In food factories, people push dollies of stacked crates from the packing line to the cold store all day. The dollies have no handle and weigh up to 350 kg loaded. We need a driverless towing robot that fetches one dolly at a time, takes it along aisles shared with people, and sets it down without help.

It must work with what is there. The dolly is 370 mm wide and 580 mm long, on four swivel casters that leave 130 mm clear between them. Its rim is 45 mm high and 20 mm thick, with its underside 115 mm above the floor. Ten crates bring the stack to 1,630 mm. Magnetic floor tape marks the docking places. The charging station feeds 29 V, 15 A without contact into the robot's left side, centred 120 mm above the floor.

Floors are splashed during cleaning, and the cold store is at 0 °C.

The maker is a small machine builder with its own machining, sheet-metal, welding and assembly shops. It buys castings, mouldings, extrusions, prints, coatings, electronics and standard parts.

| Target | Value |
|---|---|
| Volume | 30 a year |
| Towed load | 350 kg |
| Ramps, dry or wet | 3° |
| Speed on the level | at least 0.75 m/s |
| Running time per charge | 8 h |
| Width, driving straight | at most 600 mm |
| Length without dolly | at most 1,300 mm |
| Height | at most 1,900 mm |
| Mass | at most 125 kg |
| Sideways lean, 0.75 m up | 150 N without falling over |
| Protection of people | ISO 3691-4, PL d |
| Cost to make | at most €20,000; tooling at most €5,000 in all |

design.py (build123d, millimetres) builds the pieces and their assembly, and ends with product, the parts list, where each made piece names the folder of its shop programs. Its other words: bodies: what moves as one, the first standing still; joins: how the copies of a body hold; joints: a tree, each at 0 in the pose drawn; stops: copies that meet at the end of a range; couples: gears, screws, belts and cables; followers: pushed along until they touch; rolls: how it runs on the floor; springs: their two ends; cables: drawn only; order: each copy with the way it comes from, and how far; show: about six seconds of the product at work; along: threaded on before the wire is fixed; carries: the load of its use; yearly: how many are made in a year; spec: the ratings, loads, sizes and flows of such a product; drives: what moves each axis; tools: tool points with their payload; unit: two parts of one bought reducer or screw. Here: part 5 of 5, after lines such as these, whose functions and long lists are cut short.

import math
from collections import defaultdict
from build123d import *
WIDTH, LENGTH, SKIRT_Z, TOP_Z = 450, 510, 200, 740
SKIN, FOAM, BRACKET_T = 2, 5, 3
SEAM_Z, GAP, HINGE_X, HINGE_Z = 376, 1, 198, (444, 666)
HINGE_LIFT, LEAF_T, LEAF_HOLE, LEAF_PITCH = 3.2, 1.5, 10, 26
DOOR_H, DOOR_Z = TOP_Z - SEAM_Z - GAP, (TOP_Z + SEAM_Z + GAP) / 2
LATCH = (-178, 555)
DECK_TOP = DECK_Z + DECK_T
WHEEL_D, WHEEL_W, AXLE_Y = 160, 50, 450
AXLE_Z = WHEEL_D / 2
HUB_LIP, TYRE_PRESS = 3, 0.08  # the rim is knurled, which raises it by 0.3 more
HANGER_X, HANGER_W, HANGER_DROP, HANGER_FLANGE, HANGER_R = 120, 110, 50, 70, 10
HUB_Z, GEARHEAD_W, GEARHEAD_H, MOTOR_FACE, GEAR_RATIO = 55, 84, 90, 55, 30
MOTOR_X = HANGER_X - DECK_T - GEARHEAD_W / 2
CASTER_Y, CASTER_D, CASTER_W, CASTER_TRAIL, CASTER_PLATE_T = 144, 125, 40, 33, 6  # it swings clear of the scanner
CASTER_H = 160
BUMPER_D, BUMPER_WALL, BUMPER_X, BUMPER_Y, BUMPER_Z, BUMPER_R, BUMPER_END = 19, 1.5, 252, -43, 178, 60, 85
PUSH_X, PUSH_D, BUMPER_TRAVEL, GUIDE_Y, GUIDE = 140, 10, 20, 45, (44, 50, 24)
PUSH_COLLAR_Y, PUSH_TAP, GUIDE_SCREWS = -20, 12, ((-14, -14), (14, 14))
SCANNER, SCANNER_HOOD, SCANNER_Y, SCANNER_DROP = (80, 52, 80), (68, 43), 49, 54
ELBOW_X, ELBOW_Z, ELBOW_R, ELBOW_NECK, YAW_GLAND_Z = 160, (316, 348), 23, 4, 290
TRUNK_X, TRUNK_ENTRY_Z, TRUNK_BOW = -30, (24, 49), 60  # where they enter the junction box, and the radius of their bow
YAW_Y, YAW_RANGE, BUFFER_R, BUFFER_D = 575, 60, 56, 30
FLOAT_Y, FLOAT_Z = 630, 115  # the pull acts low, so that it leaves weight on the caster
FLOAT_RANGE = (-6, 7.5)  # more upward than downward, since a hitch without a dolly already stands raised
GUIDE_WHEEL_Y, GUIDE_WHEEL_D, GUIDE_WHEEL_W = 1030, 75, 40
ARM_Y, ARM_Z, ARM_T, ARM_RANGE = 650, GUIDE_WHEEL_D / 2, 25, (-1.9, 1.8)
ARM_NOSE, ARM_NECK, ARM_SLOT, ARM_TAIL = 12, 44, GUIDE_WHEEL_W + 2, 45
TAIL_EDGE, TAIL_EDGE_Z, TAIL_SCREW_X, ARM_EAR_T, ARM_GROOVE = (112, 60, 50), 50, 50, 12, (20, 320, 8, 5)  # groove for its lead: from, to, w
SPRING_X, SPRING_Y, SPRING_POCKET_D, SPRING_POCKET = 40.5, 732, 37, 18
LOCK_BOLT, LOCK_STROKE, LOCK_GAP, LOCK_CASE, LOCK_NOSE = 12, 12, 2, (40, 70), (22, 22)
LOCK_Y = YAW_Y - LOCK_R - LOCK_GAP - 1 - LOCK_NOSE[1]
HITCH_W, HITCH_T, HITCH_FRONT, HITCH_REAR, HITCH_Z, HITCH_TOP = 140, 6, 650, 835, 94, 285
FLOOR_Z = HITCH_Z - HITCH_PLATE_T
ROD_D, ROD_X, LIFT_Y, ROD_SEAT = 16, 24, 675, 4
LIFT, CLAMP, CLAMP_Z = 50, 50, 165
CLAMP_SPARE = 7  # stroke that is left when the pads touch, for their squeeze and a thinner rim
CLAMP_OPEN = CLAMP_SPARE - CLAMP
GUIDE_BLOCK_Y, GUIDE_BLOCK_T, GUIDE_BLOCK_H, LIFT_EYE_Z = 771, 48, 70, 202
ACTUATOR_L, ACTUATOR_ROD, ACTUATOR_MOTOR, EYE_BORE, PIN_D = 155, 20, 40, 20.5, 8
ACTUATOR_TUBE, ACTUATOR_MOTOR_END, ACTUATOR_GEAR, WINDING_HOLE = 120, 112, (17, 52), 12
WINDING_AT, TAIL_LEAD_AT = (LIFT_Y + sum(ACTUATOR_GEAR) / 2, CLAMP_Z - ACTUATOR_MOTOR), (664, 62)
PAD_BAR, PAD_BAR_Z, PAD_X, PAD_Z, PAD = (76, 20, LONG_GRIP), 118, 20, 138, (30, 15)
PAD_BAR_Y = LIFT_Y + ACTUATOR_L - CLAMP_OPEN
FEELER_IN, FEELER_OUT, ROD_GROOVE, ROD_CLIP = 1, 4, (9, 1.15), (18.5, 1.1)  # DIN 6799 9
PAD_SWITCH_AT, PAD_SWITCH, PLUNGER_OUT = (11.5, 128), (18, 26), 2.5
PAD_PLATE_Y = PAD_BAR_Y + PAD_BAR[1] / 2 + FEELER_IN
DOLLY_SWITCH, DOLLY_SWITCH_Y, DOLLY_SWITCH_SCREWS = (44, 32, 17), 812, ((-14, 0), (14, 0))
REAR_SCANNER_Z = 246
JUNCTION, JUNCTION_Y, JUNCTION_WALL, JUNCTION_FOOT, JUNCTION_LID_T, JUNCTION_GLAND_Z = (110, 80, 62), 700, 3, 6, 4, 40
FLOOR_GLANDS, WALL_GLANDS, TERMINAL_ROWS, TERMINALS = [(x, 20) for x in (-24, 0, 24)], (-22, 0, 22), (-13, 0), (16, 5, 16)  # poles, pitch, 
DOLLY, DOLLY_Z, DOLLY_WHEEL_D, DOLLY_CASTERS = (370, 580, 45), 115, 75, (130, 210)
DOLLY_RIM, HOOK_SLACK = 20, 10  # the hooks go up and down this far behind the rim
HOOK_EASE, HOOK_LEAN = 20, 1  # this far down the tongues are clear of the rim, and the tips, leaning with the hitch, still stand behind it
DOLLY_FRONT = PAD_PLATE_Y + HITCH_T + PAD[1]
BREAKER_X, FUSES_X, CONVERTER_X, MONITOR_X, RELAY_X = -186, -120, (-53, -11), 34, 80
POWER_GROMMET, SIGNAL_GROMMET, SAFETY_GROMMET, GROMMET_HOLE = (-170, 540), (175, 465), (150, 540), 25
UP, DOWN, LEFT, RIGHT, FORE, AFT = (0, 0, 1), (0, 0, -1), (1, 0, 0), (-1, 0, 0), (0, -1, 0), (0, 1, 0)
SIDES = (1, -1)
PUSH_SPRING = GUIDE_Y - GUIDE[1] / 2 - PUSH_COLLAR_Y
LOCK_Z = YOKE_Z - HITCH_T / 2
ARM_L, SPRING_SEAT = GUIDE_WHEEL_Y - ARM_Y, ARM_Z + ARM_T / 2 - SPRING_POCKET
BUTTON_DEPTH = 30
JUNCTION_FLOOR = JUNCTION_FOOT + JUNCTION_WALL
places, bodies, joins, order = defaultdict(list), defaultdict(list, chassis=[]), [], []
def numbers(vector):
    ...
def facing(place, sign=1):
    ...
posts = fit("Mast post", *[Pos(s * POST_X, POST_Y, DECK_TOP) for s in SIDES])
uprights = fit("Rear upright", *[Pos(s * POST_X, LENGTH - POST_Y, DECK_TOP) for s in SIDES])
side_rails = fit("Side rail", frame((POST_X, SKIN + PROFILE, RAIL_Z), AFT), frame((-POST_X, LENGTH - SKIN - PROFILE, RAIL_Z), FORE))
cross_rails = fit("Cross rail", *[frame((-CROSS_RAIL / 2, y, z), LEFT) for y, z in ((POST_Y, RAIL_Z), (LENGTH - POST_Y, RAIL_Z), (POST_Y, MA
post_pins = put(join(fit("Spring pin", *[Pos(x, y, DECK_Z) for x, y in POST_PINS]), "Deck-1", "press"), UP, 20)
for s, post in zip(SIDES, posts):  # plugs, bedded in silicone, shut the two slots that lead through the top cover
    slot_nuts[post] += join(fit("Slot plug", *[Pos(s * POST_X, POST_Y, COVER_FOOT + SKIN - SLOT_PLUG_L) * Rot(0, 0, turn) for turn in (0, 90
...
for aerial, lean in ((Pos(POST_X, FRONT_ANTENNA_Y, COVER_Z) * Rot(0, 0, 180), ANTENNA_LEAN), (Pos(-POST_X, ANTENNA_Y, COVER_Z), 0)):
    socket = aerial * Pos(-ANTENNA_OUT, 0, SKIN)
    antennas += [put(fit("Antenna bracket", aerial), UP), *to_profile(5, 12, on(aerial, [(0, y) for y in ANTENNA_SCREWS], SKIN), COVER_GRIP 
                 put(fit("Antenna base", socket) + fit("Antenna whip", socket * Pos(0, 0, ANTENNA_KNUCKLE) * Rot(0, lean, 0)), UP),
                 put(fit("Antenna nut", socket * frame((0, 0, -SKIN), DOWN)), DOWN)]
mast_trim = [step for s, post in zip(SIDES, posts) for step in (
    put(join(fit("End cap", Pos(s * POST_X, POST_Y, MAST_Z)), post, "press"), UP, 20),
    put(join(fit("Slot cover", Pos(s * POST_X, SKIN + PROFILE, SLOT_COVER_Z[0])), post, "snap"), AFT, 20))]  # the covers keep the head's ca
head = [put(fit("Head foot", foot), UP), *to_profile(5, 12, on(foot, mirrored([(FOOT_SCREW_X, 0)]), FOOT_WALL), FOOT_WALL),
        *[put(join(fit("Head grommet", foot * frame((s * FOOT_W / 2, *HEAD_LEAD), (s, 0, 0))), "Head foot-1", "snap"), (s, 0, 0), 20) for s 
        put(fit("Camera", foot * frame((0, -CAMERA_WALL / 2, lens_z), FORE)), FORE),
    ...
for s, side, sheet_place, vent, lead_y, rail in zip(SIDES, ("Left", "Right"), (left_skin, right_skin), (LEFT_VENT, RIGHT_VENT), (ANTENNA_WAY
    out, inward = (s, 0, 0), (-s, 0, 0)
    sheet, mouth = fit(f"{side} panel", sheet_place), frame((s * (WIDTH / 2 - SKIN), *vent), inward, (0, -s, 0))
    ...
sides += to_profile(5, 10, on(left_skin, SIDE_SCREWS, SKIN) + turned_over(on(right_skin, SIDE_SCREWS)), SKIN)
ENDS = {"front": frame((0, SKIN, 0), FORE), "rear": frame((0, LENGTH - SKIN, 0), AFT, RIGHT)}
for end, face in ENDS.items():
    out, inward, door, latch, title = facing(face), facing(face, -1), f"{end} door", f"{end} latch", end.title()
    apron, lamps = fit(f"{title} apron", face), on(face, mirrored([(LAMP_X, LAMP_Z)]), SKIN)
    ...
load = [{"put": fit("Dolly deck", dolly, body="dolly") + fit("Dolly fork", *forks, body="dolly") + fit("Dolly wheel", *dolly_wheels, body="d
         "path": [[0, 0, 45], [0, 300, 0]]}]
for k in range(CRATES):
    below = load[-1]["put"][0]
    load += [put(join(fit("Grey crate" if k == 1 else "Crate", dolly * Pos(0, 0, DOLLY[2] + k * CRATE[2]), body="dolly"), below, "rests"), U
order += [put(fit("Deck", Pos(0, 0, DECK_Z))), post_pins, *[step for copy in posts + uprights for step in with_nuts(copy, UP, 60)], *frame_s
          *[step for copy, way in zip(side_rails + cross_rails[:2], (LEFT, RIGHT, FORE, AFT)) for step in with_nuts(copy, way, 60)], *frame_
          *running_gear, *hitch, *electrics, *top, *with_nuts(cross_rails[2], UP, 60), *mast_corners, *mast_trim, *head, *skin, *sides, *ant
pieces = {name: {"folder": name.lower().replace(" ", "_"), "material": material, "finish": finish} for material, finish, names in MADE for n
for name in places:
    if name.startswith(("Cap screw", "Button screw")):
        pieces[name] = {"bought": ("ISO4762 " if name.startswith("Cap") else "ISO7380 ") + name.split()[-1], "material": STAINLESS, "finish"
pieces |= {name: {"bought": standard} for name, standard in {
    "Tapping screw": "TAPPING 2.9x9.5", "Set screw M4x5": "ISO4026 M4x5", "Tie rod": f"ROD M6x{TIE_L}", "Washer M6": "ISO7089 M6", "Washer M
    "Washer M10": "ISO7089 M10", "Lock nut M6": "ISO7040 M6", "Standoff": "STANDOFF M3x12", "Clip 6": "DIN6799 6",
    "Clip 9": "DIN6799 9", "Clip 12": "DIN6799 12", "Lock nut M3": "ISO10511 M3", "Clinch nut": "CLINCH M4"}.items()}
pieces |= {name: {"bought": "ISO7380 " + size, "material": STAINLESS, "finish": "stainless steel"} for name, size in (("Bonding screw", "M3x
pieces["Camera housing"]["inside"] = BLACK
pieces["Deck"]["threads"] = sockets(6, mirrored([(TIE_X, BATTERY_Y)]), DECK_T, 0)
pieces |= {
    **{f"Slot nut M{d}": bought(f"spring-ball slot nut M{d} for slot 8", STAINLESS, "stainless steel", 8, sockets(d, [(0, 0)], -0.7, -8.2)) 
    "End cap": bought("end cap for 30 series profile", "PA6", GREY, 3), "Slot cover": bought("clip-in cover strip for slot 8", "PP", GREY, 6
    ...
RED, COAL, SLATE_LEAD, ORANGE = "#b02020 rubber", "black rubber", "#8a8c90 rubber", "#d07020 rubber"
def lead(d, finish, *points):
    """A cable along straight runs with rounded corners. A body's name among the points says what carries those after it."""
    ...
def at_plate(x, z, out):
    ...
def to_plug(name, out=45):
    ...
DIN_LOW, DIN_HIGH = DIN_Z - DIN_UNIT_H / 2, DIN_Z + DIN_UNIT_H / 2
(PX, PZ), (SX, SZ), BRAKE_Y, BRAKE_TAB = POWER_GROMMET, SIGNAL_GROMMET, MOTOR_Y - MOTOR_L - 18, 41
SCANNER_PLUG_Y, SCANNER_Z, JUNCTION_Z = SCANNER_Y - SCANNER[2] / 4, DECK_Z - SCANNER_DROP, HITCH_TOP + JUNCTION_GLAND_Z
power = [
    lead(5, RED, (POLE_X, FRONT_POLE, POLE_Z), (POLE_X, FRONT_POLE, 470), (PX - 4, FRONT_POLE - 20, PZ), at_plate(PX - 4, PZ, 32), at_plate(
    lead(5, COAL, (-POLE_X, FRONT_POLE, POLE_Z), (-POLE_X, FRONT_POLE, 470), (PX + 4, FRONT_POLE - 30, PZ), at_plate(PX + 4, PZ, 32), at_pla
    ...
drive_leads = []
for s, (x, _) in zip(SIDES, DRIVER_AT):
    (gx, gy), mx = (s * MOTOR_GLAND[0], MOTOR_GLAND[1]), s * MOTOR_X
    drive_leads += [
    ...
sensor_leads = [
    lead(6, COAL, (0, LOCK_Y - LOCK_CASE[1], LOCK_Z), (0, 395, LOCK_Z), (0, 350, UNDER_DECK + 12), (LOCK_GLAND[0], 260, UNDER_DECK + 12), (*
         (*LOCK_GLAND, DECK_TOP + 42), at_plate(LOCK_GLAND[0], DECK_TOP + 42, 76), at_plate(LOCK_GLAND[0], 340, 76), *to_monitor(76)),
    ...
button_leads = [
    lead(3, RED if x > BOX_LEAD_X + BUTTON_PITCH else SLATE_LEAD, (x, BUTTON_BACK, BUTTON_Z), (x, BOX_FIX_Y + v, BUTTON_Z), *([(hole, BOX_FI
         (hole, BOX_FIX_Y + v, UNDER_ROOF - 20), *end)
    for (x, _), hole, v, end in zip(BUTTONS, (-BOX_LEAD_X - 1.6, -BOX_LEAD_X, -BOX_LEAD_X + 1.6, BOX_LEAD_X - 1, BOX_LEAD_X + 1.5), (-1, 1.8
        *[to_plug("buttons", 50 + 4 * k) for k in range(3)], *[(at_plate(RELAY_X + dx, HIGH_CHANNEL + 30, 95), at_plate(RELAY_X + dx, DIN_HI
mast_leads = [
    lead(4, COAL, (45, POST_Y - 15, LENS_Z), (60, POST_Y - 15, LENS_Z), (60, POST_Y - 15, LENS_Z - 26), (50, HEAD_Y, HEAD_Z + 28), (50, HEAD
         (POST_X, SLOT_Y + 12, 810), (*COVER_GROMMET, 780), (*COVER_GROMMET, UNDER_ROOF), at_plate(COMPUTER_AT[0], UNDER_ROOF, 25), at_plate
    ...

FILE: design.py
def trunk(k, finish, *inside):
    """Down beside the batteries, out through an elbow gland, and in one level bow round the yaw axis into the junction box, under the door's swing."""
    y, z, entry_z = LENGTH + ELBOW_NECK + ELBOW_R, ELBOW_Z[k], HITCH_TOP + TRUNK_ENTRY_Z[k]
    before = lead(7, finish, *inside, (ELBOW_X, LENGTH - 29, z), (ELBOW_X, y, z), (TRUNK_X + TRUNK_BOW, y, z))
    after = lead(7, finish, "hitch", (TRUNK_X, y + TRUNK_BOW, entry_z), (TRUNK_X, JUNCTION_Y - JUNCTION[1] / 2 + 8, entry_z))
    return {**before, "through": before["through"] + after["through"]}


def from_floor_gland(k):
    x, y = FLOOR_GLANDS[k]
    return "hitch", (x, JUNCTION_Y + y, HITCH_TOP + JUNCTION_FOOT + 8), (x, JUNCTION_Y + y, 252)


def from_wall_gland(k, out):
    return "hitch", (8 - JUNCTION[0] / 2, JUNCTION_Y + WALL_GLANDS[k], JUNCTION_Z), (-out, JUNCTION_Y + WALL_GLANDS[k], JUNCTION_Z)


LIFT_MOTOR, REAR_SCANNER_Y = (-10, GUIDE_BLOCK_Y + ACTUATOR_MOTOR), HITCH_REAR + SKIN + SCANNER[2] / 2
ON_ARM, IN_GROOVE, PAD_SWITCH_Y = ARM_Z + ARM_T / 2 + 2.2, ARM_Z + ARM_T / 2 - ARM_GROOVE[3] + 2.2, bar_front - PAD_SWITCH[1] / 2
hitch_leads = [
    trunk(0, COAL, *reversed(to_plug("hitch", 62)), at_plate(SX - 3, SZ - 3, 62), (SX - 3, 420, SZ - 3)),
    trunk(1, SLATE_LEAD, at_plate(RELAY_X + 16, DIN_HIGH, 46), at_plate(RELAY_X + 16, SAFETY_GROMMET[1], 46), at_plate(*SAFETY_GROMMET, 46), (SAFETY_GROMMET[0], 420, SAFETY_GROMMET[1])),
    # The leads of the clamp and of its pad switch hang in bows, which pay out as the hooks go down.
    lead(4, COAL, *from_floor_gland(0), (38, 702, 238), "carriage", (38, 702, 211), (0, 708, 203), (0, 708, CLAMP_Z + 20)),
    lead(4, COAL, *from_floor_gland(1), (-24, 750, 228), (-24, 785, 228), (*LIFT_MOTOR, 228), (*LIFT_MOTOR, LIFT_EYE_Z + ACTUATOR_L - ACTUATOR_MOTOR_END)),
    lead(4, COAL, *from_floor_gland(2), (46, 734, 226), "carriage", (46, 826, 226),
         "jaw", (46, PAD_SWITCH_Y, 172), (46, PAD_SWITCH_Y, PAD_SWITCH_AT[1]), (PAD_SWITCH_AT[0] + PAD_SWITCH[0] / 2, PAD_SWITCH_Y, PAD_SWITCH_AT[1])),
    lead(4, COAL, *from_wall_gland(0, 91), (-86, TAIL_LEAD_AT[0], 240), (-86, *TAIL_LEAD_AT), (0, *TAIL_LEAD_AT), "guide arm", (0, 688, IN_GROOVE), (0, 925, IN_GROOVE), (0, 950, ON_ARM + 1),
         (-28, 985, ON_ARM), (-28, GUIDE_WHEEL_Y + ARM_TAIL, ON_ARM)),
    lead(4, COAL, *from_wall_gland(1, 91), (-78, JUNCTION_Y + 38, PAD_Z), (-78, DOLLY_SWITCH_Y - DOLLY_SWITCH[0] / 2, PAD_Z)),
    lead(6, COAL, *from_wall_gland(2, 98), (-80, REAR_SCANNER_Y, REAR_SCANNER_Z), (-SCANNER[0] / 2, REAR_SCANNER_Y, REAR_SCANNER_Z)),
    lead(4, RED, "hitch", (0, JUNCTION_Y, HITCH_TOP + JUNCTION[2] + JUNCTION_LID_T - BUTTON_DEPTH), (0, JUNCTION_Y, HITCH_TOP + JUNCTION_FLOOR + TERMINALS[2])),
]
CABLES = power + drive_leads + sensor_leads + button_leads + mast_leads + hitch_leads


def joint(name, kind, parent, child, at, axis, **more):
    return {"name": name, "type": kind, "on": parent, "moves": child, "at": numbers(at), "axis": list(axis), **more}


def door_joints(k, end):
    face = ENDS[end]
    return [joint(f"{end} door", "hinge", "chassis", f"{end} door", (face * Pos(HINGE_X, DOOR_Z, SKIN + HINGE_LIFT)).position, UP, range=[0, 180], after={f"{end} latch": 90}, holds_by="hand"),
            joint(f"{end} latch", "hinge", f"{end} door", f"{end} latch", (face * Pos(*LATCH)).position, facing(face), range=[0, 90], holds_by=[f"Latch body-{k}", f"Latch knob-{k}"])]


WHEEL_X = HANGER_X + HUB_Z + HUB_LIP + WHEEL_W / 2
HITCH_RISE = round(-ARM_RANGE[0] * ARM_L / (GUIDE_WHEEL_Y - FLOAT_Y), 2)  # without a dolly the springs lift the hitch, until the draw bolts hold
DRIVE_SIDES = [(1, 1, "left"), (2, -1, "right")]

product = {
    "name": "Dolly-towing robot for food factories",
    "yearly": 30,
    "pieces": pieces,

    "bodies": dict(bodies),
    "joins": joins,
    "joints": [
        *[joint(f"{side} drive", "hinge", "chassis", f"{side} wheel", (s * WHEEL_X, AXLE_Y, AXLE_Z), LEFT) for _, s, side in DRIVE_SIDES],
        *[joint(f"{side} rotor", "hinge", "chassis", f"{side} rotor", (s * MOTOR_X, AXLE_Y - MOTOR_FACE, AXLE_Z), FORE) for _, s, side in DRIVE_SIDES],
        joint("caster swivel", "hinge", "chassis", "caster fork", (0, CASTER_Y, CASTER_H - 13), UP),
        joint("caster wheel", "hinge", "caster fork", "caster wheel", (0, CASTER_Y + CASTER_TRAIL, CASTER_D / 2), LEFT),
        joint("hitch yaw", "hinge", "chassis", "yoke", (0, YAW_Y, DECK_TOP), UP, range=[-YAW_RANGE, YAW_RANGE]),
        joint("yaw lock", "slide", "chassis", "lock bolt", (0, LOCK_Y, LOCK_Z), AFT, range=[0, LOCK_STROKE]),
        joint("hitch float", "hinge", "yoke", "hitch", (0, FLOAT_Y, FLOAT_Z), LEFT, range=list(FLOAT_RANGE)),
        joint("guide arm", "hinge", "hitch", "guide arm", (0, ARM_Y, ARM_Z), LEFT, range=list(ARM_RANGE), after={"hitch float": HITCH_RISE}),
        joint("guide wheel", "hinge", "guide arm", "guide wheel", (0, GUIDE_WHEEL_Y, ARM_Z), LEFT),
        joint("hook lift", "slide", "hitch", "carriage", (0, LIFT_Y, CLAMP_Z), UP, range=[-LIFT, 0]),
        joint("clamp", "slide", "carriage", "jaw", (0, GUIDE_BLOCK_Y, CLAMP_Z), AFT, range=[CLAMP_OPEN, CLAMP_SPARE]),
        joint("feeler", "slide", "jaw", "feeler", (0, PAD_BAR_Y, CLAMP_Z), AFT, range=[-FEELER_IN, FEELER_OUT]),
        joint("pad plunger", "slide", "jaw", "plunger", pad_switch.position, AFT, range=[-FEELER_IN, PLUNGER_OUT]),
        joint("bumper", "slide", "chassis", "bumper", (0, GUIDE_Y, BUMPER_Z), AFT, range=[0, BUMPER_TRAVEL]),  # each end also goes in on its own, by a rock of 4 degrees
        *door_joints(1, "front"), *door_joints(2, "rear"),
        joint("dolly", "slide", "yoke", "dolly", (0, DOLLY_FRONT, PAD_Z), AFT, range=[-HOOK_SLACK, 400], loose=True, after={"clamp": CLAMP_OPEN, "hook lift": -LIFT}),
    ],
    "stops": [*[{"joint": "hitch yaw", "at": s * YAW_RANGE, "between": ["Yoke-1", "Yaw buffer-1"]} for s in SIDES],
              *[{"joint": "hitch float", "at": end, "between": ["Hitch side-1", float_stop]} for end in FLOAT_RANGE],
              {"joint": "guide arm", "at": ARM_RANGE[0], "between": ["Draw bolt-1", "Hitch floor-1"]}, {"joint": "guide arm", "at": ARM_RANGE[1], "between": ["Arm buffer-1", "Hitch floor-1"]},
              {"joint": "feeler", "at": -FEELER_IN, "between": ["Pad plate-1", "Pad bar-1"]}, {"joint": "feeler", "at": FEELER_OUT, "between": ["Clip 9-1", "Pad bar-1"]},
              {"joint": "bumper", "at": 0, "between": ["Bumper flag-1", "Bumper guide-1"]}, {"joint": "bumper", "at": BUMPER_TRAVEL, "between": ["Push rod-1", "Bumper guide-1"]}],
    "couples": [{"follows": f"{side} rotor", "drive": f"{side} drive", "ratio": s * GEAR_RATIO, "between": [f"Gearhead input-{k}", f"Gearhead output-{k}"], "unit": True} for k, s, side in DRIVE_SIDES],
    "followers": [{"joint": "pad plunger", "between": ["Pad plunger-1", "Pad plate-1"], "toward": 1}],
    # A wheel gets 0.64 Nm x 30 x 0.85, and twice that for five seconds: 400 N of pull at 0.84 m/s, against 320 N for 450 kg on a 3 degree slope.
    # About 870 N rest on the tyres when coupled. With a dolly on the hooks the drivers give a wheel 20 Nm at most: 500 N, which leaves the caster down.
    # The limits are 0.5 m/s in bends, 0.3 m/s on slopes, and 0.1 m/s backward and for docking; from that speed the train stops in 11 mm,
    # within the bumper's last 15 and the tail edge's 30.
    "drives": [*[{"joint": f"{side} drive", "by": [f"Motor stator-{k}", f"Motor rotor-{k}"], "rated": 16, "peak": 32, "speed": 600, "brake": True} for k, _, side in DRIVE_SIDES],
               {"joint": "hook lift", "by": ["Lift actuator-1", "Lift actuator rod-1"], "rated": 1500, "peak": 1800, "speed": 10, "brake": True},
               {"joint": "clamp", "by": ["Clamp actuator-1", "Clamp actuator rod-1"], "rated": 1000, "peak": 1200, "speed": 15, "brake": True},
               {"joint": "yaw lock", "by": ["Yaw lock-1", "Yaw lock bolt-1"], "rated": 15, "peak": 25, "speed": 120}],
    "springs": [*[{"copy": f"Float spring-{k}", "from": ["guide arm", [s * SPRING_X, SPRING_Y, SPRING_SEAT]], "to": ["hitch", [s * SPRING_X, SPRING_Y, FLOOR_Z]]} for k, s, _ in DRIVE_SIDES],
                *[{"copy": f"Bumper spring-{k}", "from": ["bumper", [s * PUSH_X, PUSH_COLLAR_Y, BUMPER_Z]], "to": ["chassis", [s * PUSH_X, PUSH_COLLAR_Y + PUSH_SPRING, BUMPER_Z]]} for k, s, _ in DRIVE_SIDES],
                *[{"copy": f"Pad spring-{k}", "from": ["jaw", [x, y, z]], "to": ["feeler", [x, PAD_PLATE_Y, z]]} for k, (x, y, z) in enumerate(pad_seats, 1)]],
    "rolls": {"along": list(FORE), "wheels": [["left drive", "Tyre-1"], ["right drive", "Tyre-2"], ["caster wheel", "Caster wheel-1"], ["guide wheel", "Guide wheel-1"]]},
    # The 350 kg load is towed; the payload is the share of it that the float springs let the hooks take.
    "tools": [{"on": "Hook plate-1", "at": [0, DOLLY_FRONT + DOLLY_RIM / 2, DOLLY_Z], "payload_kg": 60}],
    "carries": [{"on": ["Hook plate-1", "Hook plate-2"], "newtons": 400, "way": list(AFT)}],
    "spec": {"grams": 100000, "volts": 24, "watts": 200, "run_hours": 8, "hot": {"Fan heater-1": 55, "Heating film-1": 35}},
    # Rails
    #   24 V battery: two 12.8 V 70 Ah packs in series, 40 A breaker, fuse block; the charge receiver feeds the block with 29 V, 15 A.
    #   24 V drives:  fuse block, two 80 A contactors in series, 26 A to each driver at most, on 6 mm2 and 4 mm2 leads. The 10 ohm resistor bridges
    #                 the second contactor, which closes 0.5 s after the first: the drivers' capacitors charge with 2.9 A at most.
    #   24 V control: fuse block, 10 A to the I/O board, 3 A each to safety relay and speed monitor, 2 A to each driver's logic, 7.5 A to each converter.
    #                 No stop cuts it, so drivers, encoders and scanners stay alive.
    #   24 V hitch:   from the I/O board through the safety relay's third contact and back, by plug "relay"; it feeds the two bridges only.
    #   24 V brakes:  from each driver's brake output through the safety relay's first or second contact to the coil, 0.5 A.
    #   12 V: converter 1 (10 A) feeds the computer; converter 2 (10 A) feeds the fan heater and the head's heater box and film.
    #   5 V: the I/O board's regulator (1 A) feeds the yaw and range sensors and the actuators' position outputs; the computer's ports feed camera, radio and inertial unit.
    # Loads and inputs
    #   Wheel motors (13 A, 26 A peak): each on its own driver, by drive_leads through the deck's gland. A Bowden cable goes from the release lever to each brake.
    #   Encoders: to the speed monitor, and looped through from there to their drivers, by drive_leads.
    #   Drivers: RS-485 from the I/O board's plugs "driver 1" and "driver 2"; the board hangs on the computer's USB by "host". Torque off and quick stop share one lead from the safety relay.
    #   Hook and clamp actuators (2.9 A at most), their positions and the dolly switch: two bridges, a shunt and a converter of the I/O board, plug "hitch", by the black trunk of hitch_leads.
    #   Pad switch: in series with the clamp's motor, at the junction box. It breaks the closing current whatever the board does; its diode passes the opening current.
    #   Rear scanner, tail edge and the hitch's stop button: the safety relay, by the grey trunk of hitch_leads (16 cores).
    #   Yaw lock (0.5 A) and its position switch: the speed monitor, by sensor_leads. Front scanner: the safety relay, and the computer's USB for its scan.
    #   Yaw, range and tape sensors, battery gauge, lamps and alarm: the I/O board's plugs of those names, by sensor_leads.
    #   Start, call and halt buttons: plug "buttons", by button_leads. Camera, head heater and antennas: mast_leads.
    # Stops. Both stop buttons, both bumper switches, the tail edge and both scanners' OSSD pairs have two inputs each on the safety relay.
    #   Field: the drivers brake at 0.6 m/s2, which wet tyres bear (1.4 s and 0.59 m from 0.84 m/s), and the speed monitor watches the ramp. At rest, or if the
    #   ramp is missed, the brakes close and the torque goes off. The contactors stay shut, and a cleared field restarts the robot after 2 s.
    #   Stop button: the same ramp, then brakes and both contactors at rest or after 1.5 s. Bumper or tail edge: all of these at once. They need the reset button.
    #   Every stop opens the hitch rail at once.
    # Fields. The speed monitor picks them from the two encoders and stops the robot over a field's speed; the computer has no say in it.
    #   Ahead: 0.9 m at 0.84 m/s, 0.45 m at 0.5, 0.25 m at 0.3; only under 0.1 m/s does the field shrink to the bumper.
    #   Backward: 0.1 m/s, and only with the yaw lock shot. With the clamp open, the field leaves out the dolly's own width for 400 mm at most, where the tail edge guards.
    #   A clamped dolly stands in that field, so the train never reverses.
    #   Hooks and clamp have their rail only at rest, while a field over the jaw and 500 to each side of the hitch is clear. That field is never muted.
    # Pick-up: drive ahead until the hitch trails straight, shoot the lock, lower the hooks, reverse, raise them to HOOK_EASE below the top, creep ahead
    # until their tips bear, raise them fully, clamp, draw the lock. Setting down is the reverse: the rim never has to slide on loaded tongues.
    # The robot leaves only when both positions and the dolly's distance agree; a jaw that stopped early opens again.
    "cables": CABLES,
    "order": order,
    "show": [
        {"light": True, "move": {"roll": 450, "hitch yaw": 20, "caster swivel": -15}, "seconds": 1.2},
        {"move": {"roll": 900, "hitch yaw": 0, "caster swivel": 0}, "seconds": 1.2},
        {"move": {"clamp": -FEELER_OUT, "feeler": FEELER_OUT, "yaw lock": LOCK_STROKE}, "seconds": 0.2},
        {"move": {"clamp": CLAMP_OPEN}, "seconds": 0.4},
        {"move": {"hook lift": -HOOK_EASE, "guide arm": ARM_RANGE[0], "hitch float": HITCH_RISE, "roll": 900 - HOOK_LEAN, "dolly": -HOOK_LEAN}, "seconds": 0.3},
        {"move": {"roll": 900 - HOOK_SLACK, "dolly": -HOOK_SLACK}, "seconds": 0.2},
        {"move": {"hook lift": -LIFT}, "seconds": 0.3},
        {"move": {"roll": 1300, "dolly": 400}, "seconds": 0.9},
        {"move": {"roll": 900 - HOOK_SLACK, "dolly": -HOOK_SLACK}, "seconds": 0.9},
        {"move": {"hook lift": -HOOK_EASE}, "seconds": 0.3},
        {"move": {"roll": 900 - HOOK_LEAN, "dolly": -HOOK_LEAN}, "seconds": 0.2},
        {"move": {"hook lift": 0, "guide arm": 0, "hitch float": 0, "roll": 900, "dolly": 0}, "seconds": 0.3},
        {"move": {"clamp": -FEELER_OUT}, "seconds": 0.4},
        {"move": {"clamp": 0, "feeler": 0, "yaw lock": 0}, "seconds": 0.2},
    ],
}
